**Hand-over after the visit to the clearance contractor**

They send teams to suspect bags, cars and buildings, and want a remotely driven tracked bomb-disposal robot with an arm, a gripper and cameras, so that nobody walks up first. They build and repair their own field equipment. Their workshop will service it with hand tools and wants standard bearings, seals and screws. They expect 60 a year.

**Getting there**
- At most 700 mm wide. At most 850 mm high on its tracks, antenna included, for the van.
- At most 90 kg, for a four-person lift.
- Turns on a 1.2 m square landing, with the arm raised.
- Climbs stairs of 180 mm rise and 270 mm going.
- 3 km/h on the flat.
- Works in rain, in mud and in 100 mm of standing water.

**Working there**
- Lifts 5 kg at full reach, which must be at least 1.2 m from the shoulder.
- Grips objects up to 180 mm wide with at least 100 N.
- The main camera must look through a car's side window, from at least 700 mm above the ground.
- Their cutter and glass breaker must fit in place of the gripper. Each has a 35 mm socket with two opposite radial M4 screws, 4.5 mm behind the end of the spigot that it goes on.
- Runs 3 hours on a battery. Gloved hands change the battery without tools.

**Safety**
- A stop button to IEC 60947-5-5 on the robot itself.
- If power goes, the arm must not drop and the gripper must not let go.

This is a premium product: reliability comes before price, but they will compare offers.

On our side, we are a small-batch machine shop. At this volume we can pay for a few simple moulds, but no dies. Our tumbler takes nothing longer than 300 mm, so longer edges need another way of being made safe to touch.

---

**What the brief loads**

- Stairs: 90 kg on a 33.7° slope needs 90 × 9.81 × 0.555 = 490 N at the tracks.
- Arm: 5 kg at 1.33 m is 65 N m at the shoulder. An arm estimated at 12 kg, centred 0.6 m out, adds 71 N m, and the roll's brake 1 N m. Total: 137 N m.
- Camera: 700 mm high at work, yet everything under 850 mm in the van.

**Climbing and standing up**

1. *Four tracked flippers on a short hull.* Stair nosings lie 324 mm apart. A fixed track that always spans three of them needs 973 mm between its axles, and with wheels of this size it could not turn on the landing. With 640 mm between axles and 260 mm flippers, the robot measures 1,147 mm between tip axles when laid out, so at least three nosings lie under it. Folded, the flippers lie in line with nearly 12 mm between their cleats.

2. *The flippers also raise the camera.* On its tracks the mast camera sits at about 605 mm. Standing on the flippers lifts it to about 790 mm. A telescopic mast would do the same with another drive and another seal. The flipper tracks are driven by the main wheels, so the robot still drives while standing.

3. *One shaft per flipper pair.* Four separate drives would add two worm sets, and nothing in the brief asks for left and right to move apart. With 90 kg shared evenly, each pair carries 45 kg: 45 × 9.81 × 0.26 = 115 N m, against 165 N m rated. The arm must therefore be folded back before the robot stands up.

4. *A slip clutch in each flipper drive.* A fall onto a flipper would otherwise load the worm teeth without limit. A steel cone of 7° in a bronze liner, pressed by a disc spring at 13 kN, slips at about 250 N m: 13,000 × 0.113 × 0.0207 / sin 7°. The friction value must be confirmed when each clutch is set.

**Driving round a shaft that is already there**

5. *Track motors beside the axles.* The flipper shaft fills each axle, so the track wheel turns on a hollow hub. A 15 N m gearmotor drives it through 22 and 46 teeth: 31 N m a side at 110 rpm. Stairs need 490 × 0.086 / 2 = 21 N m a side. Two motors end to end need 420 mm with their mounts, and the hull is 280 mm wide inside. One therefore lies at the front and one at the rear.

6. *A bolted plate hull.* Side plates of 10 mm 6061-T6 carry the axle housings. A welded box would lose temper at its seams and need boring afterwards. Floor and decks are 4 mm 5052 sheet. The decks close on a rubber gasket.

**An arm that stays up**

7. *Worm drives with the motor in the arm tube.* A coaxial reducer would put the motor across the joint and widen the arm. Here the tube passes 36 mm beside the shoulder and elbow axes. A 15.3 N m gearmotor through 20 teeth at 55% gives about 165 N m. That leaves 100 N m for the arm's own weight, which needs about 72.

8. *Brakes as well as worms.* At a friction of 0.10 the friction angle is about 6°, and the large worm's lead angle is 7.5°. It can creep backward, so each of these motors has a spring brake.

9. *Steel on steel.* The tooth load is 165 / 0.0252 = 6.5 kN on a 16 mm face, too much for a bronze wheel of this size. Worm and wheel are case-hardened 16MnCr5, lapped as a pair, in molybdenum disulphide grease. They slide at only 0.06 m/s. They remain small for their torque. Tooth stress and wear life are not shown: both must be worked out, and a pair run under load, before release.

10. *Tubes.* The 60 mm lower tube has a 54 mm bore at its seat. At a stalled 250 N m its wall sees 250 / 7.29 cm³ = 34 MPa, and roughly three times that at a screw hole, well inside 6061-T6. The 45 mm forearm tube, with its 40 mm bore, is weaker: 250 / 3.36 cm³ = 74 MPa, or 223 MPa at a hole, close to the alloy's yield of about 240 MPa. It needs a thicker wall or a lower current limit at the elbow.

11. *Wrist.* The load needs 5 × 9.81 × 0.32 = 16 N m plus the hand's weight. The drive gives 30 N m.

**Holding the object**

12. *Parallel jaws on one worm.* One worm turns both finger wheels, so the jaws move together. Links of 150 mm swing 43° and open the jaws to 200 mm. Each jaw gets 18 N m: 18 / 0.15 = 120 N.

13. *The tool face is the roll spindle's end*, a 35 mm spigot with two radial M4 threads. The gripper uses the same face as the contractor's tools.

**Power, leads and stopping**

14. *Battery on the rear deck.* A 25.2 V, 30 Ah pack holds 756 Wh, or 252 W over three hours. Electronics, cameras and lamps take about 55 W. Four star knobs hold the case, and a floating connector mates as it is set down.

15. *Two contactors in series* switch all motors. Each contact of the stop button opens one coil.

16. *Slip rings* in shoulder, elbow, wrist and roll keep the arm's harness still. At the turret, which turns 340°, loose leads take the twist.

**Making 60 a year**

- Gear housings, palm, and hand with its cover: milled from billet. Both seats of each worm are bored from one side.
- Hubs, wheels, tubes and shafts: turned, then milled where needed.
- Side plates, rails, decks and flat covers: laser-cut, then milled and threaded where needed. Those over 300 mm do not fit the tumbler, so the router breaks their edges.
- Tracks: rubber, pressed in two-part moulds, one for each size.
- Gearmotors, bearings, seals, encoders, slip rings, cameras, radio and pack: bought.

**Assembly**

1. Screw the electronics tray to the floor and set both flipper drives beside it.
2. Slide on the side plates with hubs and track motors. They centre the flipper drives, which are then screwed down. Fit chin bars, cross bar, nose and tail.
3. Lay wheels, rails and roller into each main track on the bench and slide all on together.
4. Build on the flippers. Each cap is held by one M8 screw.
5. Close the rear deck, add the mast, then fit the front deck with the turret.
6. Build and wire the arm on the bench, drop it on the turret and add the hand.
7. Plug in arm and turret through the deck hatch, close it and set the battery on.

**Check against the brief**

The model that follows does not yet have the gripper's brake or the other changes called for here. They hold up its release.

- Width 700 mm: met, 612 mm over the hub screws.
- Height 850 mm: met, 753 mm to the antenna's tip.
- Mass 90 kg: met, 79 kg specified, which is what the pieces add up to; to be weighed.
- Landing 1.2 m: met, 1.01 m turning circle with flippers folded and arm raised.
- Stairs: torque and length suffice. Grip on the nosings is to be tested.
- 3 km/h: met, 0.086 m × 11.5 rad/s = 3.6 km/h.
- 5 kg at 1.2 m: met, 137 of 165 N m at 1.33 m. Straight ahead on its tracks the robot may rock forward onto its front wheels, so the front flippers must be down first. The controller must block that reach until they are; this interlock is not in the model yet.
- Grip: met, 200 mm and 120 N.
- Camera at 700 mm: met only when standing on the flippers.
- Tools: met for spigot and screws. The gripper motor's 6 mm shaft stands 9 mm out of the spigot, so whether their sockets have room for it is to be tested.
- Three hours: to be tested. It allows about 200 W on average for motion.
- Battery change: no tools; to be tested with gloves. With a flat battery the brakes hold the arm on its rest, so the battery must come out under it. The rest holds the upper arm 20° up, with the elbow 152 mm above the battery case. Lifting the battery out sideways over the track takes 52 mm and the carrying bow 55 mm: 152 - 52 - 55 = 45 mm remain for the hand above the bow. At 5° the elbow would lie only 11 mm above the case, less than the connector needs. The bow is 112 mm wide inside; one of 34 mm, like those beside the stop button, is too narrow for a gloved hand.
- Stop button: met by a bought part to the standard.
- Power loss: turret, shoulder, elbow, wrist and roll hold by brake. Without the roll's, an off-centre load could swing; it stands 15 mm out of the hand's back, in a cup on the cover. The gripper relies on a worm with a 6° lead, right at the friction angle, and on its gearhead's drag, to be tested under vibration: missed there. Its motor needs a spring brake too, and the roll's slip ring needs more ways for it. The motor fills the spindle, so these lengthen the hand toward the jaws, and the loads on wrist and shoulder have to be worked out again.
- Water and mud: shaft seals, gaskets and membrane vents are in place, but the gripper's finger shafts have only greased plain bushes; to be tested. The joints between side plates, floor, nose, tail and axle housings have no gasket or sealant, nor have the covers of head and hand. The lowest joint lies 72 mm up, under 100 mm of water: missed there. These joints and the screws near them need sealant.
- Workshop repair: met for tracks, flippers, boards and motors, except those of pan, roll and gripper: their glued or shrunk fits must become clamped ones. Bearings and screws are standard; the 4 mm wide seals are to be confirmed with a supplier. Worm pairs, and the arm tubes bonded to their housings, are replaced as units.
- Price: not costed.

design.py (build123d, millimetres) builds the pieces and their assembly, and ends with product, the parts list, where each made piece names the folder of its shop programs. Its other words: bodies: what moves as one, the first standing still; joins: how the copies of a body hold; joints: a tree, each at 0 in the pose drawn; stops: copies that meet at the end of a range; loops: pins that close a linkage; couples: gears, screws, belts and cables; cables: drawn only; order: each copy with the way it comes from, and how far; show: about six seconds of the product at work; yearly: how many are made in a year; spec: the ratings, loads, sizes and flows of such a product; drives: what moves each axis; tools: tool points with their payload. Part 1 of 6:

FILE: design.py
"""Tracked bomb-disposal robot: hull, two main tracks, four flippers, worm-driven arm with gripper, camera mast."""

import math
from contextlib import contextmanager

from build123d import *


# ---- Pose, in degrees
FRONT_FLIP, REAR_FLIP = 32, 23  # flippers, outward from plumb
UPPER_ARM_RISE, FOREARM_RISE, HAND_RISE = 22, 15, 12
HEAD_TILT, ROLL_TURN, LINK_SPLAY = 14, 15, 2.5

# ---- Hull. Its origin lies midway between the axles; the nose points to -y
AXLE = 320
HULL_HALF, SIDE_T, SIDE_END = 150, 10, 385
INSIDE_HALF = HULL_HALF - SIDE_T
FLOOR_Z, RIM_Z, SHEET_T = -39, 61, 4
GASKET_FREE, GASKET_T = 1.2, 1  # as cut, and as the deck screws squeeze it
DECK_Z = RIM_Z + GASKET_T + SHEET_T
CHIN, CHIN_R = 25, 6
CHIN_Z = FLOOR_Z + CHIN
NOSE_T, POD_H, TAIL_T, TAIL_SKIN = 10, 6, 20, 3
SEAM_Y, BAR_W, BAR_H = 90, 24, 16
SCREW_X = HULL_HALF - SIDE_T / 2
FLOOR_SCREW_Y = (-275, -165, -55, 55, 165, 275)
DECK_SCREW_Y, CORNER_SCREW_Y, TAIL_SCREW_Y = (-362, -275, -190, -105, -20, 65, 115, 190, 265), 338, 396
ACCESSORY_SCREWS = ((188, 8), (188, -14), (154, 29), (112, 24))  # y and z of the threads in each side plate, which screws close
HATCH, HATCH_RIM, HATCH_T, HATCH_SCREW_OUT = (20, -96, 118, 60), 17, 5, 10  # the opening over the fuses and the arm's socket
HATCH_CORD, HATCH_GROOVE = 3, (2, 6, 2.3)  # its O-ring; the groove's edges from the opening, and its depth
CROSS_SCREW_X = (-100, 0, 100)
END_SCREW_Z = (48, -2)
BAR_SCREWS = [(SEAM_Y + side * 6, RIM_Z - BAR_H / 2) for side in (-1, 1)]
LAMPS, NOSE_CAMERA = ((120, 35), (87, 11)), (0, 23)
BEZEL = (60, 66, 11)
BEZEL_SCREWS = [(x, y) for x in (-24, 24) for y in (-27, 27)]
CAMERA_D, CAMERA_L, WINDOW_D, WINDOW_T, LAMP_D, LAMP_L, LEAD_D = 40, 16, 42, 2, 24, 13, 14
GLUE, LEAD_IN = 0.1, 0.4
TAIL_PORTS = {"stop": (0, 22), "switch": (-86, 26), "tether": (-114, 26), "vent": (36, 22), "speaker": (90, 22), "microphone": (121, 22)}
PANEL_HOLE, STOP_D, STOP_HEAD_D, STOP_RISE, STOP_DEEP = 16.2, 22, 40, 39, 47  # the stop button to IEC 60947-5-5
VENT_M, VENT_L, VENT_FLATS, VENT_HOLE = 12, 8, 17, 12.2  # the membrane vents M12 x 1.5 of hull and battery
GUARD_X, GUARD_RIB = 58, (14, 12)  # a bow on each side of it, a palm's width apart; width and thickness of the ribs behind them
CHIN_SCREW_X, CHIN_SCREW_DOWN, CHIN_BAR_TOP, CHIN_BAR_SCREWS = (-132, -66, 0, 66, 132), 11, -4, ((-40, -9), (40, -9))

# ---- Tracks. Heights in a belt count outward from its cords; u is the distance from the middle plane
WHEEL_TEETH, TIP_TEETH, WHEEL_PITCH_R = 37, 19, 86
BELT_PITCH = 2 * math.pi * WHEEL_PITCH_R / WHEEL_TEETH
TIP_PITCH_R = WHEEL_PITCH_R * TIP_TEETH / WHEEL_TEETH
LAND, BACK, CLEAT, RIB = -2, 4, 10, -5.5
TOOTH_R, GROOVE_R, RIB_W = 3.2, 3.9, 25
HORN, HORN_W, HORN_GROOVE_W = -10.5, 8, 9.5  # the ridge on the rib, which runs in a groove of every wheel
MAIN_W, MAIN_U, MAIN_CLEATS = 75, 192.5, 35
FLIP_W, FLIP_U, FLIP_CLEATS, FLIPPER = 50, 260, 30, 260  # front and rear flippers fold in line, with their tips clear of each other
ROLLER, ROLLER_R, ROLLER_W = (-85, 72), 33, 54
ROAD_Y, ROAD_Z, ROAD_R, ROAD_W = (-196, -122, -37, 37, 122, 196), -69.5, 26, 24
RAIL_T, INNER_RAIL_T, RAIL_GAP, RAIL_BOLT_Y, RAIL_BRACKET_Y = 4, 6, 25, (-159, 0, 159), 122
BRACKET_SCREW_X, BRACKET_TOP_Z, BRACKET_LOW_Z = (-15, 15), -31, -82
BRACKET_PAD, BRACKET_FOOT, BRACKET_HEEL, BRACKET_LEDGE = 12, 10, 19, (12, 10)  # its two pads, the upper one's height over its screws, and the ledge under the floor
TENSION_SCREW_Z, TENSION_T, TENSION_UP, TENSION_DOWN = (28, 4), 10, 40, 10  # the roller's travel takes up 13 mm of track
DISC_W, FLANGE_T, PLATE_T, SHIM_T = 21.5, 2, 10, 1
WHEEL_BOLTS, WHEEL_PILOT = 49, 37
SQUARE, STUB_D, STUB_L = 18, 17, 22
FORK_T, FORK_FROM, PLATE_END, FORK_SCREWS = 18, 173, 236, ((181, 0), (205, 0))
TIP_W, TIP_AXLE_HALF, TIP_COLLAR_D = 17.5, 21.5, 16
TIP_CLIP = (29.4, 1.3, 1.2)  # DIN 472 for a 28 mm bore, between the tip's two bearings: groove, its width, ring

# ---- Axle housing, hub and track drive
HOUSING_PILOT, HOUSING_FLANGE_T, HOUSING_END = 60, 7, 206
HOUSING_SCREWS = [(x, y) for x in (-33, 33) for y in (-28, 28)]
HUB_BEARING_U, HUB_SEAL, HUB_FLANGE_U, WEB_U = (143, 190), (45, 55, 7), 210, 222
AXLE_SEAL, BOX_SEAL = (25, 32, 4), (25, 40, 5)  # on the cross shaft: in each hub, and in the flipper box
TRACK_TORQUE, TRACK_SPEED = 30, 660  # N m and degrees a second at the wheel
GEAR_MODULE, GEAR_TEETH, PINION_TEETH, GEAR_W, GEAR_U = 1.5, 46, 22, 20, 118
GEAR_CENTRES = GEAR_MODULE * (GEAR_TEETH + PINION_TEETH) / 2
MOUNT_U, MOUNT_T = 106, 11
MOUNT_SCREWS, MOUNT_DOWELS, MOUNT_DOWEL = ((52, -30), (52, 30), (84, -20), (84, 20)), ((68, -30.5), (68, 30.5)), (5, 12)
FLIPPER_BOX_X, FLIPPER_BOX_START, FLIPPER_BOX_END, FLIPPER_BOX_SPIGOT = 110, -39, 58, 2.5
FLIPPER_BOX_BACK, FLIPPER_BOX_WALL = FLIPPER_BOX_X - INSIDE_HALF, ((-24, 45), (14, 45))
FLIPPER_BOX_FEET = [(x, z) for x in (-29, 40) for z in (-16, 14)]
BOX_RING_HALF, BOX_RING_SCREWS = 37, [(x, y) for x in (-30, 30) for y in (-28, 28)]
RING_SCREWS, RING_FLANGE_D, RING_FLANGE_T = 68, 76, 3


class Sizes:
    """A set of named sizes."""

    def __init__(self, **sizes):
        self.__dict__.update(sizes)

    def but(self, **sizes):
        return Sizes(**{**vars(self), **sizes})


# ---- Bought gearmotors: diameter, gearhead, motor, boss, bolt circle, thread, shaft, its length, key
TRACK_MOTOR = Sizes(name="Track", d=62, head=66, can=110, boss=40, pcd=50, m=5, shaft=14, out=32, key=5, key_l=16)
BIG_MOTOR = Sizes(name="Large", d=42, head=62, can=98, boss=22, pcd=32, m=4, shaft=10, out=28, key=3, key_l=14)
SMALL_MOTOR = Sizes(name="Small", d=28, head=38, can=92, boss=14, pcd=22, m=3, shaft=6, out=19, key=2, key_l=8)
HAND_MOTOR = SMALL_MOTOR.but(name="Hand", can=42)  # brushless, with neither brake nor encoder behind it
ROLL_MOTOR = HAND_MOTOR.but(name="Roll", can=67)  # the same with a spring brake behind it
PAN_MOTOR = SMALL_MOTOR.but(name="Pan", head=30, can=30)

# ---- Worm drives. In a drive, z is the joint's axis and the worm lies along x with its motor at +x
# All gears run in EP grease with molybdenum disulphide (NLGI 1), with which their housings are packed
BEARINGS = {"6001": (12, 28, 8), "6005": (25, 47, 12), "6802": (15, 24, 5), "6805": (25, 37, 7), "6807": (35, 47, 7), "6808": (40, 52, 7), "708": (8, 22, 7), "7901": (12, 24, 6),
            "QJ203": (17, 40, 12), "32005": (25, 47, 15), "NCF3005": (25, 47, 16), "HK1212": (12, 18, 12), "HK2012": (20, 26, 12)}
# Shoulder and elbow. below and above are the room between the wheel and its two bearings
BIG = Sizes(name="Large", worm="Large worm", module=2.5, teeth=20, centres=36, lean=0, worm_d=19, lead_angle=7.5, wheel_d=59, face_w=16, wheel_w=20, wheel_hub=35, thread=12.5,
            paired=False, far="HK1212", far_x=-18, far_count=1, near="QJ203", near_x=27, collar_d=22, collar_x=23, tunnel=25,
            adapter_x=45, adapter_d=44, adapter_l=11, adapter_screw_x=50.5, motor=BIG_MOTOR,
            shaft=25, bore=12, key=8, key_l=20, link_key_z=-55, link_key_l=36, bearing="NCF3005", below=0, above=0, room=60, half=30,
            seal=(30, 40, 4), link_z=-35, chamber=41, encoder=5, encoder_gap=1.5, ring_step=19, ring_collar=52, ring_flat=25.5, cap_d=62, cap_floor=26.5, cap_top=45, cap_m=4,
            drum_r=34, socket_x=36, spigot_l=40, way_r=25, way_d=6.4, way_angles=(17, 37), way_end=24, way_turn=48, slip_ring=40, plug=(16, 18, 6))
SLEW = BIG.but(bearing="32005", seal=(30, 40, 7))  # the turret: taper rollers take the arm's overturning moment
# The flippers: a larger wheel on a slip clutch. The worm leans, so that its motor stays under the deck
CLUTCHED = BIG.but(teeth=24, centres=41, lean=6, wheel_d=68, wheel_w=18, wheel_hub=63.6, key_l=16, bearing="6005", below=1, above=12, room=70, encoder_gap=0.5)
SMALL = Sizes(name="Small", worm="Small worm", module=1.25, teeth=32, centres=26, lean=0, worm_d=11.8, lead_angle=6, wheel_d=43, face_w=10, wheel_w=12, wheel_hub=30, thread=8.5,
              paired=True, far="708", far_x=-16, far_count=1, near="7901", near_x=17, collar_d=15, collar_x=14, tunnel=23,
              adapter_x=23.5, adapter_d=32, adapter_l=10, adapter_screw_x=28.5, motor=SMALL_MOTOR,
              shaft=20, bore=8, key=4, key_l=10, link_key_z=-28.5, link_key_l=16, bearing="HK2012", below=1, above=2.5, room=44, half=23,
              seal=(28, 35, 4), link_z=-25, chamber=30, encoder=3.5, encoder_gap=1, ring_step=12, ring_collar=41, ring_flat=16.5, cap_d=46, cap_floor=19.5, cap_top=35, cap_m=3,
              drum_r=26, socket_x=50, spigot_l=20, way_r=18, way_d=5, way_angles=(19, 39), way_end=0, way_turn=55, slip_ring=20, plug=(10, 12, 5))
# The gripper: two far bearings in tandem take the thrust of a stalled grip
GRIP = SMALL.but(worm="Grip worm", teeth=24, centres=21, wheel_d=33.2, wheel_w=14, wheel_hub=21, far_x=-14, far_count=2, motor=HAND_MOTOR)
ADAPTER_M, THRUST_WASHER = 4, (20, 35, 1)  # the adapters' radial screws; the wrist wheel's washers, AS 2035
# The flippers' clutch: a steel cone in a bronze liner, drawn together by a disc spring. Its nut is set so that it slips at 250 N m, with the spring at 13 kN
CONE_D, CONE_ANGLE, LINER_D, LINER_L, LINER_STOP = 43.4, 7, 47, 16, 42
DISC_SPRING, DISC_SPRING_SET = (31, 63, 3.5, 4.9), 4  # DIN 2093 A 63: bore, outside, thickness, free height; its height as fitted
CLUTCH_NUT = (30, 45, 7)  # KM6: thread, outside, width
SLIP_RING_D, SLIP_RING_ROTOR, STAY_T, PLUG_ASIDE = 12.5, (5, 3), 2, 4  # capsule slip rings: diameter, the rotor's stub; the stay that holds it, and the plug's distance from the axis
TAPER_BORE, TAPER_OD, TAPER_T = BEARINGS[SLEW.bearing]
TAPER_B, TAPER_CW, TAPER_CORNER_R = 15, 11.5, 0.6  # widths of the inner and the outer ring, and the corners at their backs
TAPER_ROLLER, TAPER_N, TAPER_ANGLE, TAPER_LEAN = 5.2, 19, 16, 14  # the rollers' diameter and number; the outer raceway's and the rollers' angles to the axis
TAPER_APEX, TAPER_S = -65.17, 74.43  # the height where the cones meet, and from there to a roller's middle
BIG_TORQUE, BIG_SPEED, FLIPPER_SPEED = 165, 17, 14  # 15.3 N m at 57 rpm, through 20 teeth at 55% efficiency; through the flippers' 24 it takes 12.5 N m
ADDENDUM, DEDENDUM, FLANK = 0.8, 1, math.tan(math.radians(20))  # stub teeth, in modules; the flanks' slope
WORM_SHIM_T = 0.5  # chosen when the bearings are in, to take out their play
WORM_NUT, WORM_CLIP = (17, 28, 5), (42.5, 1.85, 1.75)  # KM3: thread, outside, width; DIN 472 for a 40 mm bore: groove, its width, ring
WAY_RECESS, WAY_RECESS_AT = (36, 7), (15.5, 17.5)  # where the harness rises over the outer bearing: diameter and height, centre
WAY_SLOT = (24.3, 8.2, (18, 37))  # beside the motor the two channels are one slot: its radius, width and angles
CAP_SCREW_ANGLES, CAP_WALL, CAP_RIM, CAP_TIGHT, BACKLASH, HOUSING_EDGE_R, CHIP_ROOM = (200, 260, 320), 2, 1.5, 0.06, 0.12, 2.5, 3

# ---- Turret and arm
TURRET_Y, BASE_T, PEDESTAL_R, SHOULDER_Z = -325, 8, 46, 207
TURRET_Z = DECK_Z + BASE_T + BIG.half
BASE_HALF, BASE_FROM, BASE_TO = 76, -383, -125
TURRET_FEET = ((-41, 0), (41, 33), (44, -12), (0, 41))
CLAMPS, CLAMP_H = [(side * 86, -312) for side in (-1, 1)], 26
REST_X, REST_T, REST_FEET = 172, 12, (-58, 0)
BELL_X, SHAFT_TUBE_D, TURRET_LEAD_Y = 197, 32, 66
TURRET_FRONT, TURRET_BOSS_H, TURRET_COVER = -36, 4, (18, 44, 2)
TURRET_COVER_Y, TURRET_COVER_SCREWS, STOWED = -42, ((0, -16), (0, 16)), 20.095  # stowed: the upper arm's rise when it lies on its rest, where the battery comes out under it
ARM_OFFSET, LINK_HUB_W = 58, 48
UPPER_ARM, FOREARM, HAND_OFFSET = 535, 465, 54
LOWER_TUBE_D, LOWER_SEAT, UPPER_TUBE_D, SLEEVE_D, FOREARM_D, COLLAR_D = 60, 54, 68, 72, 45, 49
SPLICE, SPLICE_L, SPLICE_SCREW, SPLICE_BORE, SLEEVE_END = 200, 40, 231, 48, 385
KNUCKLE_FACE, KNUCKLE_SPIGOT_L, FOREARM_SEAT = 46, 26, 40
COLUMN_D, HUB_FLAT, NECK_SCREW_Z = 45, -34, (-58, -44)
WRIST_SHAFT_END, WRIST_PIN_Z, WRIST_ADAPTER_SCREWS, WRIST_TUBE_SCREW_X = -38, -32, (90, 180, 270), 60
DOG = (3.5, 2.5)  # the point of an M5 screw to ISO 4028

# ---- Hand. s runs forward from the wrist's axis, y up
HAND_W, HAND_TOP, HAND_BOTTOM, HAND_BACK, HAND_FRONT, HAND_COVER_T = 58, 33, -49, -55, 45, 3
BRAKE_CUP_L, BRAKE_CUP_WALL, BRAKE_LEADS = 24, 2, (-14, 5)  # on the hand's cover, over the roll motor's brake; height and radius of the room for its leads
ROLL_CASE_END, ROLL_NOSE, ROLL_NOSE_D = 66, 90, 56
ROLL_UP, ROLL_TEETH, ROLL_PINION_TEETH, ROLL_GEAR_S, ROLL_GEAR_W = 4, 50, 20, 46, 9
ROLL_MOTOR_UP, ROLL_MOTOR_S = ROLL_UP - (ROLL_TEETH + ROLL_PINION_TEETH) / 2, 35
ROLL_BEARING_S, ROLL_SEAL, SPINDLE_D = (38, 78), (35, 42, 4), 35
BULKHEAD, HAND_POCKET, LEAD_CUP_L, LEAD_CUP_FLOOR = (4, 9), (-14, -14, 25, 23), 14, 1.5
SERVO_DRIVE = (36, 22, 9)
HAND_SCREWS = [(side * x, y) for side in (-1, 1) for x, y in ((23.5, 27.5), (21, -37))]
WRIST_CAMERA, WRIST_LAMP, CAMERA_FEET, CAMERA_LEAD_S = (0, 60), (0, 113), ((-13, -43), (13, -43)), -20
CAMERA_FACE, LAMP_FACE, CAMERA_BACK, CAMERA_STEP = 31, 9, -34, 76
WRIST_BEZEL, WRIST_BEZEL_SCREWS = (50, 54, 4), [(x, y) for x in (-19.5, 19.5) for y in (-21, 21)]
INNER_PIVOT, OUTER_PIVOT, LINK, LINK_T, LINK_W = (132, GRIP.centres), (109, 35.5), 150, 4, 11
PALM_W, PALM_SOCKET_D, FINGER_GAP, FINGERTIP_S, PAD_L, PAD_T = 27.8, 44, 30, 320, 24, 2
SPINDLE_END = INNER_PIVOT[0] - GRIP.adapter_x
GRIP_MOTOR_BACK = SPINDLE_END - GRIP.adapter_l - HAND_MOTOR.head - HAND_MOTOR.can
TOOL_SCREW_S, FINGER_SHAFT_D, FINGER_SQUARE, LINK_PIN_D, LINK_WASHER = 104, 12, 9, 8, (5.3, 15, 1.2)
PALM_TOP, PALM_LID, PALM_LID_T = 42, (109, 152.5), 2
PALM_LID_SCREWS = [(x, s) for x in (-10.4, 10.4) for s in (120, 145)]

# ---- Mast, antenna, battery
MAST, MAST_D, MAST_TOP, SOCKET_L, MAST_FLANGE_T = (118, 364), 26, 268, 24, 6
MAST_FLANGE = (88, 330, HULL_HALF, SIDE_END + TAIL_T)
MAST_SCREWS = {"side": [(SCREW_X, CORNER_SCREW_Y)], "tail": [(98, TAIL_SCREW_Y), (138, TAIL_SCREW_Y)], "box": [(96, 340)]}  # by what they go into, through the deck
PAN_W, PAN_BASE_T, PAN_H, PAN_MOTOR_Z, PAN_BOLTS = 54, 8, 96, 70, 34
PAN_SCREWS = [(x, y) for x in (-21, 21) for y in (-21, 21)]
YOKE_Z, YOKE_T, UPRIGHT_X, UPRIGHT_T = MAST_TOP + PAN_H + 5, 6, 36, 12
TILT_AHEAD, TILT_UP = 35, 78
UPRIGHT_SCREW_Y, POST, POST_H = (-52, -18), (-30, 38), 26
HEAD_R, HEAD_L, HEAD_FRONT_T, HEAD_CAMERA_Y, HEAD_LAMP_Y, HEAD_WALL_X, HEAD_COVER_T = 33, 100, 22, 57, 99, 26, 4
TILT_AXIS, TILT_SHAFT_D, LENS_D = (15, -56), 8, 44
TILT_BEARING, TILT_BEARING_Z, TILT_CAP_T, TILT_CAP_SCREWS = "6802", (1.5, 6.5), 8, ((-6, -21), (6, -21))
TILT_SCREWS = [(TILT_AXIS[0] + y, TILT_AXIS[1] + z) for y in (-8, 25) for z in (-9, 9)]
HEAD_SCREWS, HEAD_GLAND = ((-12, -23.5), (12, -23.5), (0, 117)), (-12, 62)
ANTENNA, FOOT_W, FOOT_H, ANTENNA_L = (-120, 376), 58, 62, 356
FOOT_SCREWS, FOOT_BOLTS, FOOT_BOLT_SUNK = [(x, -18) for x in (-11, 21)], [(x, TAIL_SCREW_Y - ANTENNA[1]) for x in (-18, 18)], 35  # from under the deck; through it into the tail
BATTERY_Y, CASE, CASE_WALL, PACK = 216, (156, 190, 66), 3.5, (144, 170, 59)
CASE_FLANGE, CASE_FLANGE_R, BASE_RIM = (170, 204, 12), 22, 2
CASE_VENT = (40, CASE[1] / 2, 40)  # in the rear wall
PLUG, SOCKET, SOCKET_FLANGE, PLUG_POWER, PLUG_SIGNAL = (46, 20, 14), (56, 30, 26), (84, 38, 2.5), ((-14, 0), (14, 0)), [(x, y) for x in (-3, 3) for y in (-3, 3)]  # the battery's connector
SOCKET_EARS = [(x, y) for x in (-35, 35) for y in (-11, 11)]
BATTERY_RODS = [(x, y) for x in (-84, 84) for y in (-103.5, 103.5)]
CASE_SCREWS = [(i * x, j * y) for x, y in ((72.5, 89.5), (79.5, 48), (24, 96.5)) for i in (-1, 1) for j in (-1, 1)] + [(x, 0) for x in (-79.5, 79.5)]
HANDLE_SPAN, HANDLE_H, CHARGE_PORT, BATTERY_PLUG, ROD_L = 42, 45, (-40, 76), (0, 66), 85
BOW_Y, BOW_SPAN, BOW_H, BOW_BEND = 5, 120, 55, 15  # the battery's carrying bow, for a gloved hand

# ---- Electronics on the floor tray
TRAY, TRAY_T = (250, 420), 5
TRAY_SCREWS = [(x, y) for x in (-115, 115) for y in (-110, 110)]
DRIVER_BOARD, DRIVER_HOLES, POWER_BOARD, BOARD_T = (96, 34), ((-20, 0), (20, 0)), (120, 110), 1.6
POWER_HOLES = [(x, y) for x in (-55, 55) for y in (-50, 50)]
DRIVER_PLACES, POWER_PLACE, STANDOFF_H, TUBE_STANDOFF_H, SPACER_H = ((-68, -75), (-68, -25), (-68, 25)), (60, -20), 8, 10, 3
UNITS = {"Track controller": ((90, 56, 24), ((-58, 168), (58, -168))), "Computer": ((96, 72, 30), ((-60, -165),)), "Radio": ((86, 60, 22), ((62, 165),)),
         "Contactor": ((40, 40, 48), ((40, 104), (-40, 104))), "Main fuse": ((34, 20, 18), ((84, 50),)), "Return bar": ((34, 16, 14), ((-10, 62),)), "Arm socket": ((24, 14, 10), ((56, -87),))}
EAR, EAR_T, JUNCTION, HAND_FUSE = 6, 3.5, (24, 14, 10), (22, 12, 10)
UPPER_BOARD_X, UPPER_TONGUE, UPPER_TONGUE_END = 267.5, 25, 297  # a tongue's flat is measured from its tube's axis
FOREARM_BOARD_X, KNUCKLE_TONGUE, KNUCKLE_TONGUE_END = 137, 15, 86
SLED, SLED_W, SLED_T, SLED_FEET, SLED_SCREW_X, SLED_JUNCTION_X, SLED_FUSE_X = (74, 262), 24.6, 3, ((80, -5), (80, 5)), 255, 204, 234

# ---- Standard screws and keys
PITCH = {3: 0.5, 4: 0.7, 5: 0.8, 6: 1, 8: 1.25, 10: 1.5, 16: 2, 17: 1, 22: 1, 30: 1.5}
CLEARANCE = {3: 3.4, 4: 4.5, 5: 5.5, 6: 6.6, 8: 9, 10: 11}
CAP_HEAD = {3: 5.5, 4: 7, 5: 8.5, 6: 10, 8: 13}  # ISO 4762
BUTTON_HEAD = {3: 5.7, 4: 7.6, 5: 9.5, 6: 10.5, 10: 17.5}  # ISO 7380
WASHER_T = 1.6  # ISO 7089, M6 and M8
FLAT_HEAD = 2.24  # ISO 10642, times the thread
CLINCH = {4: (5.4, 7.9, 2), 5: (6.4, 8.7, 2), 6: (8.7, 11, 4)}  # self-clinching nuts: shank, body, height
HEX_KEY = {3: 2.5, 4: 3, 5: 4, 6: 5, 8: 6, 10: 8}
KEYS = {2: (2, 1.2, 1), 3: (3, 1.8, 1.4), 4: (4, 2.5, 1.8), 5: (5, 3, 2.3), 8: (7, 4, 3.3)}  # DIN 6885: height, depth in the shaft, depth in the hub
PLAY, PILOT_PLAY, TIGHT, SNUG = 0.04, 0.1, 0.015, 0.01  # on the diameter: a sliding fit, a large spigot, a light press, a bearing's seat
CUP_TIGHT = 0.03  # a needle bearing's seat
SQUARE_PLAY = 0.06  # across the flats of a ground square in its broached hole

X, Y, Z = Vector(1, 0, 0), Vector(0, 1, 0), Vector(0, 0, 1)
ABOVE, BELOW = (Align.CENTER, Align.CENTER, Align.MIN), (Align.CENTER, Align.CENTER, Align.MAX)
CUT = Mode.SUBTRACT


# ======== Features

def polar(r, degrees):
    return r * math.cos(math.radians(degrees)), r * math.sin(math.radians(degrees))


def circle_of(d, count, start=0):
    return [polar(d / 2, start + k * 360 / count) for k in range(count)]


def moved(places, by):
    return [(x + by[0], y + by[1]) for x, y in places]


def frame(origin, z=Z, x=None):
    return Plane(origin, x_dir=x, z_dir=z).location


def mouths(points, out):
    """Where holes begin or screw heads bear; each place has its z pointing out."""
    return [frame(p, out) for p in points]


def top(places, z):
    return mouths([(x, y, z) for x, y in places], Z)


def under(places, z):
    return mouths([(x, y, z) for x, y in places], -Z)


def radial(r, z, angles=(0, 90, 180, 270)):
    return [frame((*polar(r, a), z), Vector(*polar(1, a))) for a in angles]


def within(place, places):
    return [place * p for p in places]


def holes(places, d, depth):
    with Locations(*places):
        Cylinder(d / 2, depth, align=BELOW, mode=CUT)


def seat_d(size):
    """The bore that takes a bearing's outer ring; a needle bearing's drawn cup needs a tighter one (R6 in aluminium)."""
    return BEARINGS[size][1] - (CUP_TIGHT if size.startswith("HK") else SNUG)


def seats(places, d, depth):
    """Bores with a lead-in."""
    for place in places:
        turn((0, 0), (d + 2 * LEAD_IN, 0), (d, -LEAD_IN), (d, -depth), (0, -depth), axis=place, mode=CUT)


def tapped(places, m, depth):
    """Blind threads, with the tap drill's hole below them."""
    holes(places, m, depth)
    holes(places, m - PITCH[m], depth + 2 * PITCH[m])


def passages(places, m, depth, sunk=0):
    """Clearance holes for screws, counterbored if sunk."""
    holes(places, CLEARANCE[m], depth)
    if sunk:
        holes(places, CAP_HEAD[m] + 0.5, sunk)


def countersinks(places, m, depth):
    """Clearance holes for ISO 10642 screws."""
    holes(places, CLEARANCE[m], depth)
    with Locations(*places):
        Cone(0, FLAT_HEAD * m / 2, FLAT_HEAD * m / 2, align=BELOW, mode=CUT)


def half_section(*corners, axis=None):
    """The half section of a round shape from corners (diameter, z) or (diameter, z, chamfer)."""
    spots = [Vector(c[0] / 2, c[1]) for c in corners]
    points = []
    for k, (spot, corner) in enumerate(zip(spots, corners)):
        beside = (spots[k - 1], spots[(k + 1) % len(spots)])
        points += [spot + (other - spot).normalized() * corner[2] for other in beside] if len(corner) > 2 else [spot]
    return (axis or Location()) * Plane.XZ.location * Face(Wire.make_polygon(points))


def turn(*corners, axis=None, mode=Mode.ADD):
    """Revolves a half section about z, or about the z of axis."""
    revolve(half_section(*corners, axis=axis), Axis.Z.located(axis or Location()), mode=mode)


def outline(*corners):
    """A face from corners (x, y) or (x, y, radius)."""
    with BuildSketch() as sketch:
        area = sum(a[0] * b[1] - a[1] * b[0] for a, b in zip(corners, corners[1:] + corners[:1]))
        Polygon(*[c[:2] for c in (corners if area > 0 else corners[::-1])], align=None)
        for x, y, r in (c for c in corners if len(c) > 2):
            fillet(sketch.vertices().sort_by_distance((x, y, 0))[0], r)
    return sketch.sketch


def rectangle(x0, y0, x1, y1, r=None):
    return outline(*[(*c, r) if r else c for c in ((x0, y0), (x1, y0), (x1, y1), (x0, y1))])


def rounded(size, r, by=0):
    """A rectangle round the origin, grown by so much."""
    return rectangle(-size[0] / 2 - by, -size[1] / 2 - by, size[0] / 2 + by, size[1] / 2 + by, r + by)


def tangents(circles):
    """The direction of the outward normal on each run from one circle (x, y, r) to the next, counter-clockwise."""
    return [math.atan2(b[1] - a[1], b[0] - a[0]) - math.acos((a[2] - b[2]) / math.dist(a[:2], b[:2])) for a, b in zip(circles, circles[1:] + circles[:1])]


def wrap(*circles):
    """The face that a string round these circles (x, y, r) encloses."""
    normals = tangents(circles)
    on = lambda c, a: (c[0] + c[2] * math.cos(a), c[1] + c[2] * math.sin(a))
    edges = []
    for k, (c, leave) in enumerate(zip(circles, normals)):
        arrive = normals[k - 1]
        if c[2]:
            edges.append(Edge.make_three_point_arc(on(c, arrive), on(c, arrive + (leave - arrive) % math.tau / 2), on(c, leave)))
        edges.append(Edge.make_line(on(c, leave), on(circles[(k + 1) % len(circles)], leave)))
    return Face(Wire(edges))


def prism(shape, z0, z1, on=Plane.XY, mode=Mode.ADD):
    extrude(on.offset(z0).location * shape, z1 - z0, dir=on.z_dir, mode=mode)


def keyway(bore, key, z0, z1, axis=None):
    """A hub's keyway, toward x."""
    prism(rectangle(0, -key / 2, bore / 2 + KEYS[key][2], key / 2), z0, z1, Plane(axis or Location()), CUT)


def key_seat(shaft, key, length, z, toward=0):
    """A shaft's keyway, toward x or so many degrees from it."""
    ends = wrap((0, z - (length - key) / 2, key / 2), (0, z + (length - key) / 2, key / 2))
    prism(ends, shaft / 2 - KEYS[key][1], shaft, Plane(Rot(0, 0, toward) * Plane.YZ.location), CUT)


TWIN = (90, 270)  # a joint's two keys lie opposite each other


def twin_keyways(drive, z0, z1, axis=Location()):
    for toward in TWIN:
        keyway(drive.shaft, drive.key, z0, z1, axis * Rot(0, 0, toward))


def twin_key_seats(drive, length, z):
    for toward in TWIN:
        key_seat(drive.shaft, drive.key, length, z, toward)


def camera_seat(place):
    seats(place, WINDOW_D + GLUE, WINDOW_T)
    holes(place, CAMERA_D + GLUE, WINDOW_T + CAMERA_L)


def motor_seat(motor, face, thickness):
    """Takes a gearmotor's boss and four sunk screws; face is the side where the heads lie."""
    holes([face], motor.boss + 0.1, thickness)
    passages(within(face, top(circle_of(motor.pcd, 4, 45), 0)), motor.m, thickness, motor.m + 1)


def teeth(module, count, pressure=20):
    """An involute gear's outline with a tooth on x."""
    r = module * count / 2
    base, tip, root = r * math.cos(math.radians(pressure)), r + module, r - 1.25 * module
    involute = lambda at: math.tan(math.acos(min(base / at, 1))) - math.acos(min(base / at, 1))
    half = lambda at: math.degrees((math.pi * module / 2 - BACKLASH) / (2 * r) + involute(r) - involute(at))
    flank = [max(base, root) + (tip - max(base, root)) * f for f in (0, 0.45, 1)]
    edges = []
    for k in range(count):
        a, b = k * 360 / count, (k + 1) * 360 / count
        edges += [Edge.make_three_point_arc(*[polar(at, a + side * half(at)) for at in flank]) for side in (-1, 1)]
        edges.append(Edge.make_line(polar(tip, a - half(tip)), polar(tip, a + half(tip))))
        edges.append(Edge.make_line(polar(root, a + half(root)), polar(root, b - half(root))))
        if base > root:
            edges += [Edge.make_line(polar(root, a + side * half(root)), polar(base, a + side * half(root))) for side in (-1, 1)]
    return Face(Wire.combine(edges)[0])


# ======== Hull

DECK_SCREWS = [(side * SCREW_X, y) for side in (-1, 1) for y in DECK_SCREW_Y] + [
    (x, y) for x in CROSS_SCREW_X for y in (-SIDE_END - NOSE_T / 2, *(p[0] for p in BAR_SCREWS))] + [(x, TAIL_SCREW_Y) for x in (-45, 0, 45)]
END_SCREWS = [(side * SCREW_X, z) for side in (-1, 1) for z in END_SCREW_Z]
FLOOR_SCREWS = [(side * SCREW_X, y) for side in (-1, 1) for y in FLOOR_SCREW_Y]
BOX_FEET = [(end * (FLIPPER_BOX_X - z), end * (AXLE - x)) for end in (-1, 1) for x, z in FLIPPER_BOX_FEET]
BOX_WALL_SCREWS = [(AXLE - x, z) for x, z in FLIPPER_BOX_WALL]
TURRET_SCREWS = [(y, TURRET_Y + x) for x, y in TURRET_FEET]
REST_SCREWS = [(x, TURRET_Y + REST_X + REST_T / 2) for x in REST_FEET]
SOCKET_SCREWS = moved(SOCKET_EARS, (BATTERY_PLUG[0], BATTERY_Y + BATTERY_PLUG[1]))
CHIN_SCREWS = mouths([(x, SIDE_END - CHIN_SCREW_DOWN * math.sqrt(0.5), CHIN_Z - CHIN_SCREW_DOWN * math.sqrt(0.5)) for x in CHIN_SCREW_X], Y - Z)
CHIN_SCREW_HEADS = [Rot(0, 0, turned) * mouth * Pos(0, 0, SHEET_T) for turned in (0, 180) for mouth in CHIN_SCREWS]
MAST_FEET = [p for places in MAST_SCREWS.values() for p in places]
ANTENNA_FEET, CORNER_SCREW = moved(FOOT_BOLTS, ANTENNA), (-SCREW_X, CORNER_SCREW_Y)
GUARD_SCREWS = [(side * GUARD_X, TAIL_PORTS["stop"][1] + end * HANDLE_SPAN / 2) for side in (-1, 1) for end in (-1, 1)]
HATCH_X, HATCH_Y = [(low - HATCH_SCREW_OUT, (low + high) / 2, high + HATCH_SCREW_OUT) for low, high in (HATCH[::2], HATCH[1::2])]
HATCH_SCREWS = [(x, y) for x in HATCH_X for y in HATCH_Y if (x, y) != (HATCH_X[1], HATCH_Y[1])]
ALL_LAMPS = [(side * x, y) for side in (-1, 1) for x, y in LAMPS]


def side_plate(rear):
    """z points outward and the driven axle lies at -x; rear is the sign of x toward the tail."""
    with BuildPart() as plate:
        prism(outline((-SIDE_END, RIM_Z), (-SIDE_END, CHIN_Z), (CHIN - SIDE_END, FLOOR_Z, CHIN_R), (SIDE_END - CHIN, FLOOR_Z, CHIN_R), (SIDE_END, CHIN_Z), (SIDE_END, RIM_Z)), 0, SIDE_T)
        for x0, x1 in ((-215, -162), (-68, 68), (162, 265)):  # lightening pockets
            prism(rectangle(x0, -22, x1, 45, 9), 0, 6, mode=CUT)
        for end in (-1, 1):
            holes(top([(end * AXLE, 0)], SIDE_T), HOUSING_PILOT, SIDE_T)
            holes(top(moved(HOUSING_SCREWS, (end * AXLE, 0)), SIDE_T), 5, SIDE_T)
            holes(top([(end * RAIL_BRACKET_Y + x, BRACKET_TOP_Z) for x in BRACKET_SCREW_X], SIDE_T), 6, SIDE_T)
            tapped(mouths([(end * SIDE_END, z, SIDE_T / 2) for z in END_SCREW_Z], end * X), 4, 12)
        passages(top(moved(MOUNT_SCREWS, (-AXLE, 0)), SIDE_T), 5, SIDE_T)
        holes(under(moved(MOUNT_DOWELS, (-AXLE, 0)), 0), MOUNT_DOWEL[0] + PLAY / 2, 6)
        passages(top(BOX_WALL_SCREWS, SIDE_T), 6, SIDE_T)
        passages(top([(rear * y, z) for y, z in BAR_SCREWS], SIDE_T), 4, SIDE_T)
        holes(top([(rear * ROLLER[0], z) for z in TENSION_SCREW_Z], SIDE_T), 6, SIDE_T)
        tapped(mouths([(rear * y, RIM_Z, SIDE_T / 2) for y in DECK_SCREW_Y], Y), 4, 9)
        tapped(mouths([(rear * CORNER_SCREW_Y, RIM_Z, SIDE_T / 2)], Y), 5, 10.5)
        tapped(mouths([(y, FLOOR_Z, SIDE_T / 2) for y in FLOOR_SCREW_Y], -Y), 4, 10)
        holes(top([(rear * y, z) for y, z in ACCESSORY_SCREWS], SIDE_T), 5, SIDE_T)
    return plate.part


def make_right_side_plate():
    return side_plate(-1)


def make_left_side_plate():
    return side_plate(1)


def make_floor():
    knee, lean = SIDE_END - CHIN, SHEET_T * math.sqrt(0.5)
    outer_knee = knee + SHEET_T * math.tan(math.radians(22.5))
    inner = [(-SIDE_END, CHIN_Z), (-knee, FLOOR_Z, CHIN_R), (knee, FLOOR_Z, CHIN_R), (SIDE_END, CHIN_Z)]
    outer = [(SIDE_END + lean, CHIN_Z - lean), (outer_knee, FLOOR_Z - SHEET_T, CHIN_R + SHEET_T), (-outer_knee, FLOOR_Z - SHEET_T, CHIN_R + SHEET_T), (-SIDE_END - lean, CHIN_Z - lean)]
    with BuildPart() as floor:
        prism(outline(*inner, *outer), -HULL_HALF, HULL_HALF, Plane.YZ)
        passages(top(FLOOR_SCREWS + TRAY_SCREWS, FLOOR_Z), 4, SHEET_T)
        passages(top(BOX_FEET, FLOOR_Z), 5, SHEET_T)
        passages(CHIN_SCREW_HEADS, 4, SHEET_T)
    return floor.part


CHIN_BAR = [(SIDE_END, CHIN_Z), (SIDE_END, CHIN_BAR_TOP), (SIDE_END - 11, CHIN_BAR_TOP), (SIDE_END - 21, CHIN_Z - 7), (SIDE_END - 14, CHIN_Z - 14)]


def make_chin_bar():
    """Closes the seam between the floor and the nose or tail; drawn at the tail."""
    with BuildPart() as bar:
        prism(outline(*CHIN_BAR), -INSIDE_HALF, INSIDE_HALF, Plane.YZ)
        holes(CHIN_SCREWS, 4, 16)
        holes(mouths([(x, SIDE_END, z) for x, z in CHIN_BAR_SCREWS], Y), 4, 18)
    return bar.part


def make_nose():
    face = NOSE_T + POD_H
    with BuildPart() as nose:
        prism(rectangle(-HULL_HALF, CHIN_Z, HULL_HALF, RIM_Z), 0, NOSE_T)
        for side in (-1, 1):
            prism(outline((side * 62, CHIN_Z), (side * HULL_HALF, CHIN_Z), (side * HULL_HALF, RIM_Z), (side * 88, RIM_Z), (side * 62, 36, 8)), NOSE_T, face)
            border = [wrap(*[(side * x, y, r) for x, y in LAMPS]) for r in (20.5, 18)]
            prism(border[0] - border[1], face - 1, face, mode=CUT)
        holes(top(ALL_LAMPS, face), LAMP_D + GLUE, LAMP_L)
        holes(top(ALL_LAMPS, face), LEAD_D, face)
        holes(top([NOSE_CAMERA], NOSE_T), CAMERA_D + GLUE, WINDOW_T + CAMERA_L - BEZEL[2])
        holes(top([NOSE_CAMERA], NOSE_T), LEAD_D, NOSE_T)
        holes(top(moved(BEZEL_SCREWS, NOSE_CAMERA), NOSE_T), 3, NOSE_T)
        passages(top(END_SCREWS, face), 4, face)
        passages(top(CHIN_BAR_SCREWS, NOSE_T), 4, NOSE_T)
        tapped(mouths([(x, RIM_Z, NOSE_T / 2) for x in CROSS_SCREW_X], Y), 4, 9)
    return nose.part


def make_camera_bezel():
    w, h, t = BEZEL
    with BuildPart() as bezel:
        prism(rectangle(-w / 2, -h / 2, w / 2, h / 2, 6), 0, t)
        chamfer(bezel.edges().group_by(Axis.Z)[-1], 1.5)
        camera_seat(top([(0, 0)], t))
        passages(top(BEZEL_SCREWS, t), 3, t, 3.5)
    return bezel.part


def make_tail():
    skin, (rib_w, rib_t) = TAIL_T - TAIL_SKIN, GUARD_RIB
    with BuildPart() as tail:
        prism(rectangle(-HULL_HALF, CHIN_Z, HULL_HALF, RIM_Z), 0, TAIL_T)
        prism(rectangle(-130, CHIN_BAR_TOP, 130, 48, 9), 0, TAIL_T - rib_t, mode=CUT)
        for x0, x1 in ((-130, -GUARD_X - rib_w / 2), (rib_w / 2 - GUARD_X, GUARD_X - rib_w / 2), (GUARD_X + rib_w / 2, 130)):
            prism(rectangle(x0, CHIN_BAR_TOP, x1, 46, 9), 0, skin, mode=CUT)
        holes(top([TAIL_PORTS[p] for p in ("switch", "tether")], TAIL_T), PANEL_HOLE, TAIL_SKIN)
        holes(top([TAIL_PORTS["stop"]], TAIL_T), STOP_D + 0.3, TAIL_SKIN)
        holes(top([TAIL_PORTS["vent"]], TAIL_T), VENT_HOLE, TAIL_SKIN)
        holes(under([TAIL_PORTS["speaker"]], skin), 40 + GLUE, 1)
        holes(under([TAIL_PORTS["microphone"]], skin), 9.7 + GLUE, 1)
        holes(top(moved([(0, 0), *circle_of(14, 6), *circle_of(26, 10)], TAIL_PORTS["speaker"]) + [TAIL_PORTS["microphone"]], TAIL_T), 3.4, TAIL_SKIN)
        passages(top([*END_SCREWS, *CHIN_BAR_SCREWS, *GUARD_SCREWS], TAIL_T), 4, TAIL_T)
        tapped(mouths([(-x, RIM_Z, y - SIDE_END) for x, y in DECK_SCREWS + ANTENNA_FEET if y > SIDE_END], Y), 4, 9.5)
        tapped(mouths([(-x, RIM_Z, y - SIDE_END) for x, y in MAST_SCREWS["tail"]], Y), 5, 10.5)
    return tail.part


def make_cross_bar():
    with BuildPart() as bar:
        Box(2 * INSIDE_HALF, BAR_W, BAR_H, align=BELOW)
        tapped(top([(x, y - SEAM_Y) for x in CROSS_SCREW_X for y, _ in BAR_SCREWS], 0), 4, 9)
        for side in (-1, 1):
            tapped(mouths([(side * INSIDE_HALF, y - SEAM_Y, z - RIM_Z) for y, z in BAR_SCREWS], side * X), 4, 12)
    return bar.part


def make_deck_gasket():
    with BuildPart() as gasket:
        prism(rectangle(-HULL_HALF, -SIDE_END - NOSE_T, HULL_HALF, SIDE_END + TAIL_T, 2), 0, GASKET_FREE)
        for y0, y1 in ((-SIDE_END, SEAM_Y - BAR_W / 2), (SEAM_Y + BAR_W / 2, SIDE_END)):
            prism(rectangle(-INSIDE_HALF, y0, INSIDE_HALF, y1, 2), 0, GASKET_FREE, mode=CUT)
        prism(rectangle(MAST_FLANGE[0], MAST_FLANGE[1], SCREW_X, MAST_FLANGE[1] + 20, 2), 0, GASKET_FREE)  # on the flipper box, under the mast
        passages(top(DECK_SCREWS + ANTENNA_FEET, GASKET_FREE), 4, GASKET_FREE)
        passages(top([*MAST_FEET, CORNER_SCREW], GASKET_FREE), 5, GASKET_FREE)
    return gasket.part


def make_front_deck():
    with BuildPart() as deck:
        prism(rectangle(-HULL_HALF, -SIDE_END - NOSE_T, HULL_HALF, SEAM_Y - 0.2, 2), 0, SHEET_T)
        passages(top([p for p in DECK_SCREWS if p[1] < SEAM_Y], SHEET_T), 4, SHEET_T)
        passages(top(TURRET_SCREWS + REST_SCREWS, SHEET_T), 5, SHEET_T)
        holes(top(CLAMPS, SHEET_T), CLINCH[6][0], SHEET_T)
        holes(top([(0, TURRET_Y)], SHEET_T), 36, SHEET_T)  # arm harness
        holes(top([(-BIG.centres, TURRET_LEAD_Y)], SHEET_T), 12, SHEET_T)  # turret motor's grommet
        prism(round_hatch(0), 0, SHEET_T, mode=CUT)
        holes(top(HATCH_SCREWS, SHEET_T), CLINCH[4][0], SHEET_T)
    return deck.part


def round_hatch(by, r=None):
    """The hatch's opening, grown by so much."""
    x0, y0, x1, y1 = HATCH
    return rectangle(x0 - by, y0 - by, x1 + by, y1 + by, r or 8 + by)


def make_hatch():
    """It is screwed down on the deck's metal, so that its groove sets the O-ring's squeeze."""
    inner, outer, deep = HATCH_GROOVE
    with BuildPart() as hatch:
        prism(round_hatch(HATCH_RIM, 7), 0, HATCH_T)
        prism(round_hatch(outer) - round_hatch(inner), 0, deep, mode=CUT)
        passages(top(HATCH_SCREWS, HATCH_T), 4, HATCH_T)
    return hatch.part


def make_rear_deck():
    with BuildPart() as deck:
        prism(rectangle(-HULL_HALF, SEAM_Y + 0.2, HULL_HALF, SIDE_END + TAIL_T, 2), 0, SHEET_T)
        passages(top([p for p in DECK_SCREWS if p[1] > SEAM_Y] + ANTENNA_FEET + moved(FOOT_SCREWS, ANTENNA), SHEET_T), 4, SHEET_T)
        passages(top([*MAST_FEET, CORNER_SCREW], SHEET_T), 5, SHEET_T)
        holes(top(moved(BATTERY_RODS, (0, BATTERY_Y)), SHEET_T), CLINCH[5][0], SHEET_T)
        holes(top(SOCKET_SCREWS, SHEET_T), 3, SHEET_T)
        prism(Pos(0, BATTERY_Y) * Pos(*BATTERY_PLUG) * rounded(SOCKET, 8, 0.3), 0, SHEET_T, mode=CUT)
        holes(top([MAST], SHEET_T), 14, SHEET_T)  # mast leads' grommet
        holes(top([ANTENNA], SHEET_T), 10, SHEET_T)  # antenna lead's grommet
    return deck.part


def unit_screws(name, place):
    return moved([(side * (UNITS[name][0][0] / 2 + EAR), 0) for side in (-1, 1)], place)

def make_tray():
    with BuildPart() as tray:
        prism(rectangle(-TRAY[0] / 2, -TRAY[1] / 2, TRAY[0] / 2, TRAY[1] / 2, 10), 0, TRAY_T)
        prism(rectangle(-100, -122, 100, -100, 8), 0, TRAY_T, mode=CUT)
        holes(top(TRAY_SCREWS + [s for name, (_, places) in UNITS.items() for p in places for s in unit_screws(name, p)], TRAY_T), 4, TRAY_T)
        holes(top(moved(POWER_HOLES, POWER_PLACE) + [h for p in DRIVER_PLACES for h in moved(DRIVER_HOLES, p)], TRAY_T), 3, TRAY_T)
    return tray.part


def bare_board(size, fixings):
    with BuildPart() as board:
        Box(*size, BOARD_T, align=ABOVE)
        holes(top(fixings, BOARD_T), 3.2, BOARD_T)
    return board.part


def make_driver_board():
    return bare_board(DRIVER_BOARD, DRIVER_HOLES)


def make_power_board():
    return bare_board(POWER_BOARD, POWER_HOLES)


# ======== Tracks and wheels

class Belt:
    """The line of a track's cords round circles (x, y, r), counter-clockwise."""

    def __init__(self, circles, cleats, cleat_w, cleat_phase):
        self.circles, self.cleats, self.cleat_w, self.cleat_phase = circles, cleats, cleat_w, cleat_phase
        self.normals = tangents(circles)
        self.wraps = [(leave - self.normals[k - 1]) % math.tau for k, leave in enumerate(self.normals)]
        self.runs = [math.sqrt(math.dist(a[:2], b[:2]) ** 2 - (a[2] - b[2]) ** 2) for a, b in zip(circles, circles[1:] + circles[:1])]
        self.length = sum(c[2] * w + run for c, w, run in zip(circles, self.wraps, self.runs))
        self.count = round(self.length / BELT_PITCH)

    def point(self, s, h):
        """The point s along the cords and h outside them."""
        s %= self.length
        for k, (x, y, r) in enumerate(self.circles):
            turned = min(s, r * self.wraps[k])
            if s <= r * self.wraps[k] + self.runs[k] + 1e-9:
                a, ahead = self.normals[k - 1] + turned / r, s - turned
                return Vector(x + (r + h) * math.cos(a) - ahead * math.sin(a), y + (r + h) * math.sin(a) + ahead * math.cos(a))
            s -= r * self.wraps[k] + self.runs[k]

    def tooth(self, k):
        return k * self.length / self.count

    def cleat(self, k):
        s = (k + self.cleat_phase) * self.length / self.cleats
        root, out = self.point(s, BACK), self.point(s, 1) - self.point(s, 0)
        along = Z.cross(out) * self.cleat_w / 2
        return [root - along * 1.3 - out, root - along * 0.8 + out * (CLEAT - BACK), root + along * 0.8 + out * (CLEAT - BACK), root + along * 1.3 - out]

    def phase(self, k):
        """The angle of the tooth that lies nearest the middle of the wrap round circle k."""
        middle = sum(c[2] * w + run for c, w, run in zip(self.circles[:k], self.wraps, self.runs)) + self.circles[k][2] * self.wraps[k] / 2
        spot = self.point(self.tooth(round(middle / self.tooth(1))), 0) - Vector(*self.circles[k][:2])
        return math.degrees(math.atan2(spot.Y, spot.X))

    def band(self, h):
        return wrap(*[(x, y, r + h) for x, y, r in self.circles])

    def section(self):
        """The toothed and cleated outline."""
        bumps = [Face(Wire.make_circle(TOOTH_R, Plane(self.point(self.tooth(k), LAND)))) for k in range(self.count)]
        cleats = [Face(Wire.make_polygon(self.cleat(k))) for k in range(self.cleats)]
        return (self.band(BACK) + cleats) - (self.band(LAND) - bumps)


MAIN_BELT = Belt(((AXLE, 0, WHEEL_PITCH_R), (*ROLLER, ROLLER_R - RIB), (-AXLE, 0, WHEEL_PITCH_R), (ROAD_Y[0], ROAD_Z, ROAD_R - RIB), (ROAD_Y[-1], ROAD_Z, ROAD_R - RIB)), MAIN_CLEATS, 6, 0.6)
FLIP_BELT = Belt(((0, 0, WHEEL_PITCH_R), (FLIPPER, 0, TIP_PITCH_R)), FLIP_CLEATS, 7, 0.5)


def make_main_track():
    with BuildPart() as track:
        prism(MAIN_BELT.section(), -MAIN_W / 2, MAIN_W / 2)
        prism(MAIN_BELT.band(0) - MAIN_BELT.band(RIB), -RIB_W / 2, RIB_W / 2)  # the rib that the road wheels run on
        prism(MAIN_BELT.band(RIB) - MAIN_BELT.band(HORN), -HORN_W / 2, HORN_W / 2)
    return track.part


def make_flipper_track():
    with BuildPart() as track:
        prism(FLIP_BELT.section(), -FLIP_W / 2, FLIP_W / 2)
    return track.part


def belt_grooves(pitch_r, count, z0, z1):
    holes(top(circle_of(2 * (pitch_r + LAND), count), z1), 2 * GROOVE_R, z1 - z0)


def horn_groove(d, middle):
    """The corners of the groove for the track's ridge, in a rim of diameter d."""
    floor, half = d + 2 * (HORN - RIB) - 1, HORN_GROOVE_W / 2
    return (d, middle - half, 0.8), (floor, middle - half), (floor, middle + half), (d, middle + half, 0.8)


def spoke_windows(inner, outer, spoke, z0, z1):
    """Six windows between straight spokes."""
    with BuildSketch() as windows:
        Circle(outer)
        Circle(inner, mode=CUT)
        with PolarLocations(0, 3):
            Rectangle(2 * outer + 2, spoke, mode=CUT)
        fillet(windows.vertices(), 6)
    prism(windows.sketch, z0, z1, mode=CUT)


WHEEL_D, TIP_D = 2 * (WHEEL_PITCH_R + LAND), round(2 * (TIP_PITCH_R + LAND), 1)
WHEEL_END = FLIP_U - PLATE_T / 2 - SHIM_T - DISC_W
WHEEL_FROM = MAIN_U - MAIN_W / 2


def make_main_wheel():
    """z is u."""
    rim_end, groove, root = MAIN_U + MAIN_W / 2, RIB_W / 2 + 1, WHEEL_D - 2 * GROOVE_R - 0.4
    with BuildPart() as wheel:
        turn((WHEEL_PILOT, WEB_U, 0.5), (143, WEB_U), (143, MAIN_U - 8), (153, MAIN_U - 13), (153, WHEEL_FROM, 1), (WHEEL_D, WHEEL_FROM), (WHEEL_D, MAIN_U - groove),
             (root, MAIN_U - groove), *horn_groove(root, MAIN_U), (root, MAIN_U + groove), (WHEEL_D, MAIN_U + groove), (WHEEL_D, rim_end), (66, rim_end), (66, WHEEL_END), (WHEEL_PILOT, WHEEL_END, 0.5))
        belt_grooves(WHEEL_PITCH_R, WHEEL_TEETH, WHEEL_FROM, rim_end)
        spoke_windows(37, 70, 14, WEB_U, rim_end)
        passages(top(circle_of(WHEEL_BOLTS, 6), WHEEL_END), 4, WHEEL_END - WEB_U)
    return wheel.part


def make_flipper_disc():
    """Its flange lies on z = 0."""
    seat, wide = seat_d("6805"), BEARINGS["6805"][2]
    with BuildPart() as disc:
        turn((seat, 0, 0.5), (WHEEL_D + 5, 0, 0.8), (WHEEL_D + 5, FLANGE_T), (WHEEL_D, FLANGE_T), (WHEEL_D, DISC_W), (seat, DISC_W, 0.5), (seat, DISC_W - wide), (34, DISC_W - wide),
             (34, wide), (seat, wide))
        turn((64, 0), (154, 0), (154, 5), (64, 5), mode=CUT)
        turn((64, 11), (154, 11), (154, DISC_W), (64, DISC_W), mode=CUT)
        belt_grooves(WHEEL_PITCH_R, WHEEL_TEETH, FLANGE_T, DISC_W)
        spoke_windows(37, 70, 15, 0, DISC_W)
        passages(top(circle_of(WHEEL_BOLTS, 6), DISC_W), 4, DISC_W, 5)
    return disc.part


TIP_BEARING_Z = TIP_CLIP[2] / 2
TIP_BEARING_END = TIP_BEARING_Z + BEARINGS["6001"][2]


def make_tip_disc():
    """Its flange lies on z = 0."""
    nose = TIP_W + SHIM_T + FORK_T / 2 - TIP_BEARING_END
    with BuildPart() as disc:
        turn((CLEARANCE[6], 0), (TIP_D + 5, 0, 0.8), (TIP_D + 5, FLANGE_T), (TIP_D, FLANGE_T), (TIP_D, TIP_W), (TIP_COLLAR_D, TIP_W), (TIP_COLLAR_D, nose), (12, nose, LEAD_IN), (12, 5), (CLEARANCE[6], 5))
        turn((24, 0), (70, 0), (70, 4), (24, 4), mode=CUT)
        turn((24, 9), (70, 9), (70, TIP_W), (24, TIP_W), mode=CUT)
        belt_grooves(TIP_PITCH_R, TIP_TEETH, FLANGE_T, TIP_W)
        holes(top(circle_of(47, 5), TIP_W), 19, TIP_W)
    return disc.part


def make_tip_axle():
    """Its collar is as thick as the circlip round it, so that the discs' screws clamp the inner rings and load no balls."""
    bore, half, collar = BEARINGS["6001"][0], TIP_BEARING_END, TIP_BEARING_Z
    seat, d = bore + SNUG, bore - PLAY
    with BuildPart() as axle:
        turn((0, -TIP_AXLE_HALF), (d, -TIP_AXLE_HALF, 0.5), (d, -half), (seat, 0.5 - half), (seat, -collar), (TIP_COLLAR_D, -collar), (TIP_COLLAR_D, collar), (seat, collar),
             (seat, half - 0.5), (d, half), (d, TIP_AXLE_HALF, 0.5), (0, TIP_AXLE_HALF))
        tapped(top([(0, 0)], TIP_AXLE_HALF) + under([(0, 0)], -TIP_AXLE_HALF), 6, 13)
    return axle.part


def make_tip_fork():
    """Slides on the flipper plate to tension the track; x runs from the axle."""
    seat, half = seat_d("6001"), FORK_T / 2
    with BuildPart() as fork:
        prism(wrap((FORK_FROM + 4, 12, 4), (FORK_FROM + 4, -12, 4), (FLIPPER, 0, 19)), -half, half)
        prism(rectangle(FORK_FROM - 10, -PLATE_T / 2 - 0.05, PLATE_END + 7, PLATE_T / 2 + 0.05, 4.2), -30, 30, Plane.XZ, CUT)
        seats(top([(FLIPPER, 0)], half) + under([(FLIPPER, 0)], -half), seat, half)
        holes(top([(FLIPPER, 0)], TIP_CLIP[1] / 2), TIP_CLIP[0], TIP_CLIP[1])
        passages(top(FORK_SCREWS, half), 6, FORK_T)
    return fork.part


def make_flipper_plate():
    half, flat = PLATE_T / 2, SQUARE / 2
    with BuildPart() as plate:
        prism(wrap((0, 0, 40), (84, -58, 7), (PLATE_END - 25, -38, 6), (PLATE_END - 4, -16, 4), (PLATE_END - 4, 16, 4), (PLATE_END - 25, 38, 6), (84, 58, 7)), -half, half)
        for side in (-1, 1):
            prism(outline((92, side * 22, 6), (PLATE_END - 25, side * 22, 5), (PLATE_END - 25, side * 37, 5), (92, side * 56, 6)), -half, half, mode=CUT)
        for x0, x1 in ((50, 104), (113, FORK_FROM - 8)):
            prism(rectangle(x0, -14, x1, 14, 6), -half, half, mode=CUT)
        for x, y in FORK_SCREWS:
            prism(wrap((x - 4, y, 3.75), (x + 3, y, 3.75)), -half, half, mode=CUT)
        prism(rectangle(-flat, -flat, flat, flat), -half, half, mode=CUT)
    return plate.part


def make_hub_cap():
    """Clamps the flipper plate to its shaft and carries the outer disc; z starts at the plate."""
    rim, seat = SHIM_T + DISC_W, BEARINGS["6805"][0] + TIGHT
    with BuildPart() as cap:
        turn((STUB_D, 0, 0.5), (seat, 0, 0.5), (seat, rim), (28, rim), (28, rim + 1), (58, rim + 1), (58, rim + 5, 2), (42, rim + 5), (42, rim + 9, 2), (CLEARANCE[8], rim + 9),
             (CLEARANCE[8], STUB_L + 2), (STUB_D, STUB_L + 2))
    return cap.part


def cross_shaft_seat():
    return bearing_bottom(CLUTCHED) - FLIPPER_BOX_X, bearing_top(CLUTCHED) - FLIPPER_BOX_X


CROSS_SQUARE_U = (FLIP_U - PLATE_T / 2, FLIP_U + PLATE_T / 2 - 0.5)


def make_cross_shaft(stock=0):
    """Tight only under the clutch and its bearings, so that the flippers slide off. stock is what the mill leaves on each flat for grinding."""
    shoulder, face = CROSS_SQUARE_U
    end, d, flat = face + STUB_L, STUB_D - PLAY, (SQUARE - SQUARE_PLAY) / 2 + stock
    slide, seat, (z0, z1) = BIG.shaft - PLAY, BIG.shaft + TIGHT, cross_shaft_seat()
    with BuildPart() as shaft:
        turn((0, -end), (d, -end, 0.5), (d, -face), (slide, -face, 0.5), (slide, z0), (seat, z0), (seat, z1), (slide, z1), (slide, face, 0.5), (d, face), (d, end, 0.5), (0, end))
        flats = rectangle(-20, -20, 20, 20) - rectangle(-flat, -flat, flat, flat)
        for side in (-1, 1):
            prism(flats, side * shoulder, side * end, mode=CUT)
        twin_key_seats(CLUTCHED, CLUTCHED.key_l + CLUTCHED.key, CLUTCH_KEY_Z - FLIPPER_BOX_X)
        tapped(top([(0, 0)], end) + under([(0, 0)], -end), 8, 20)
    return shaft.part
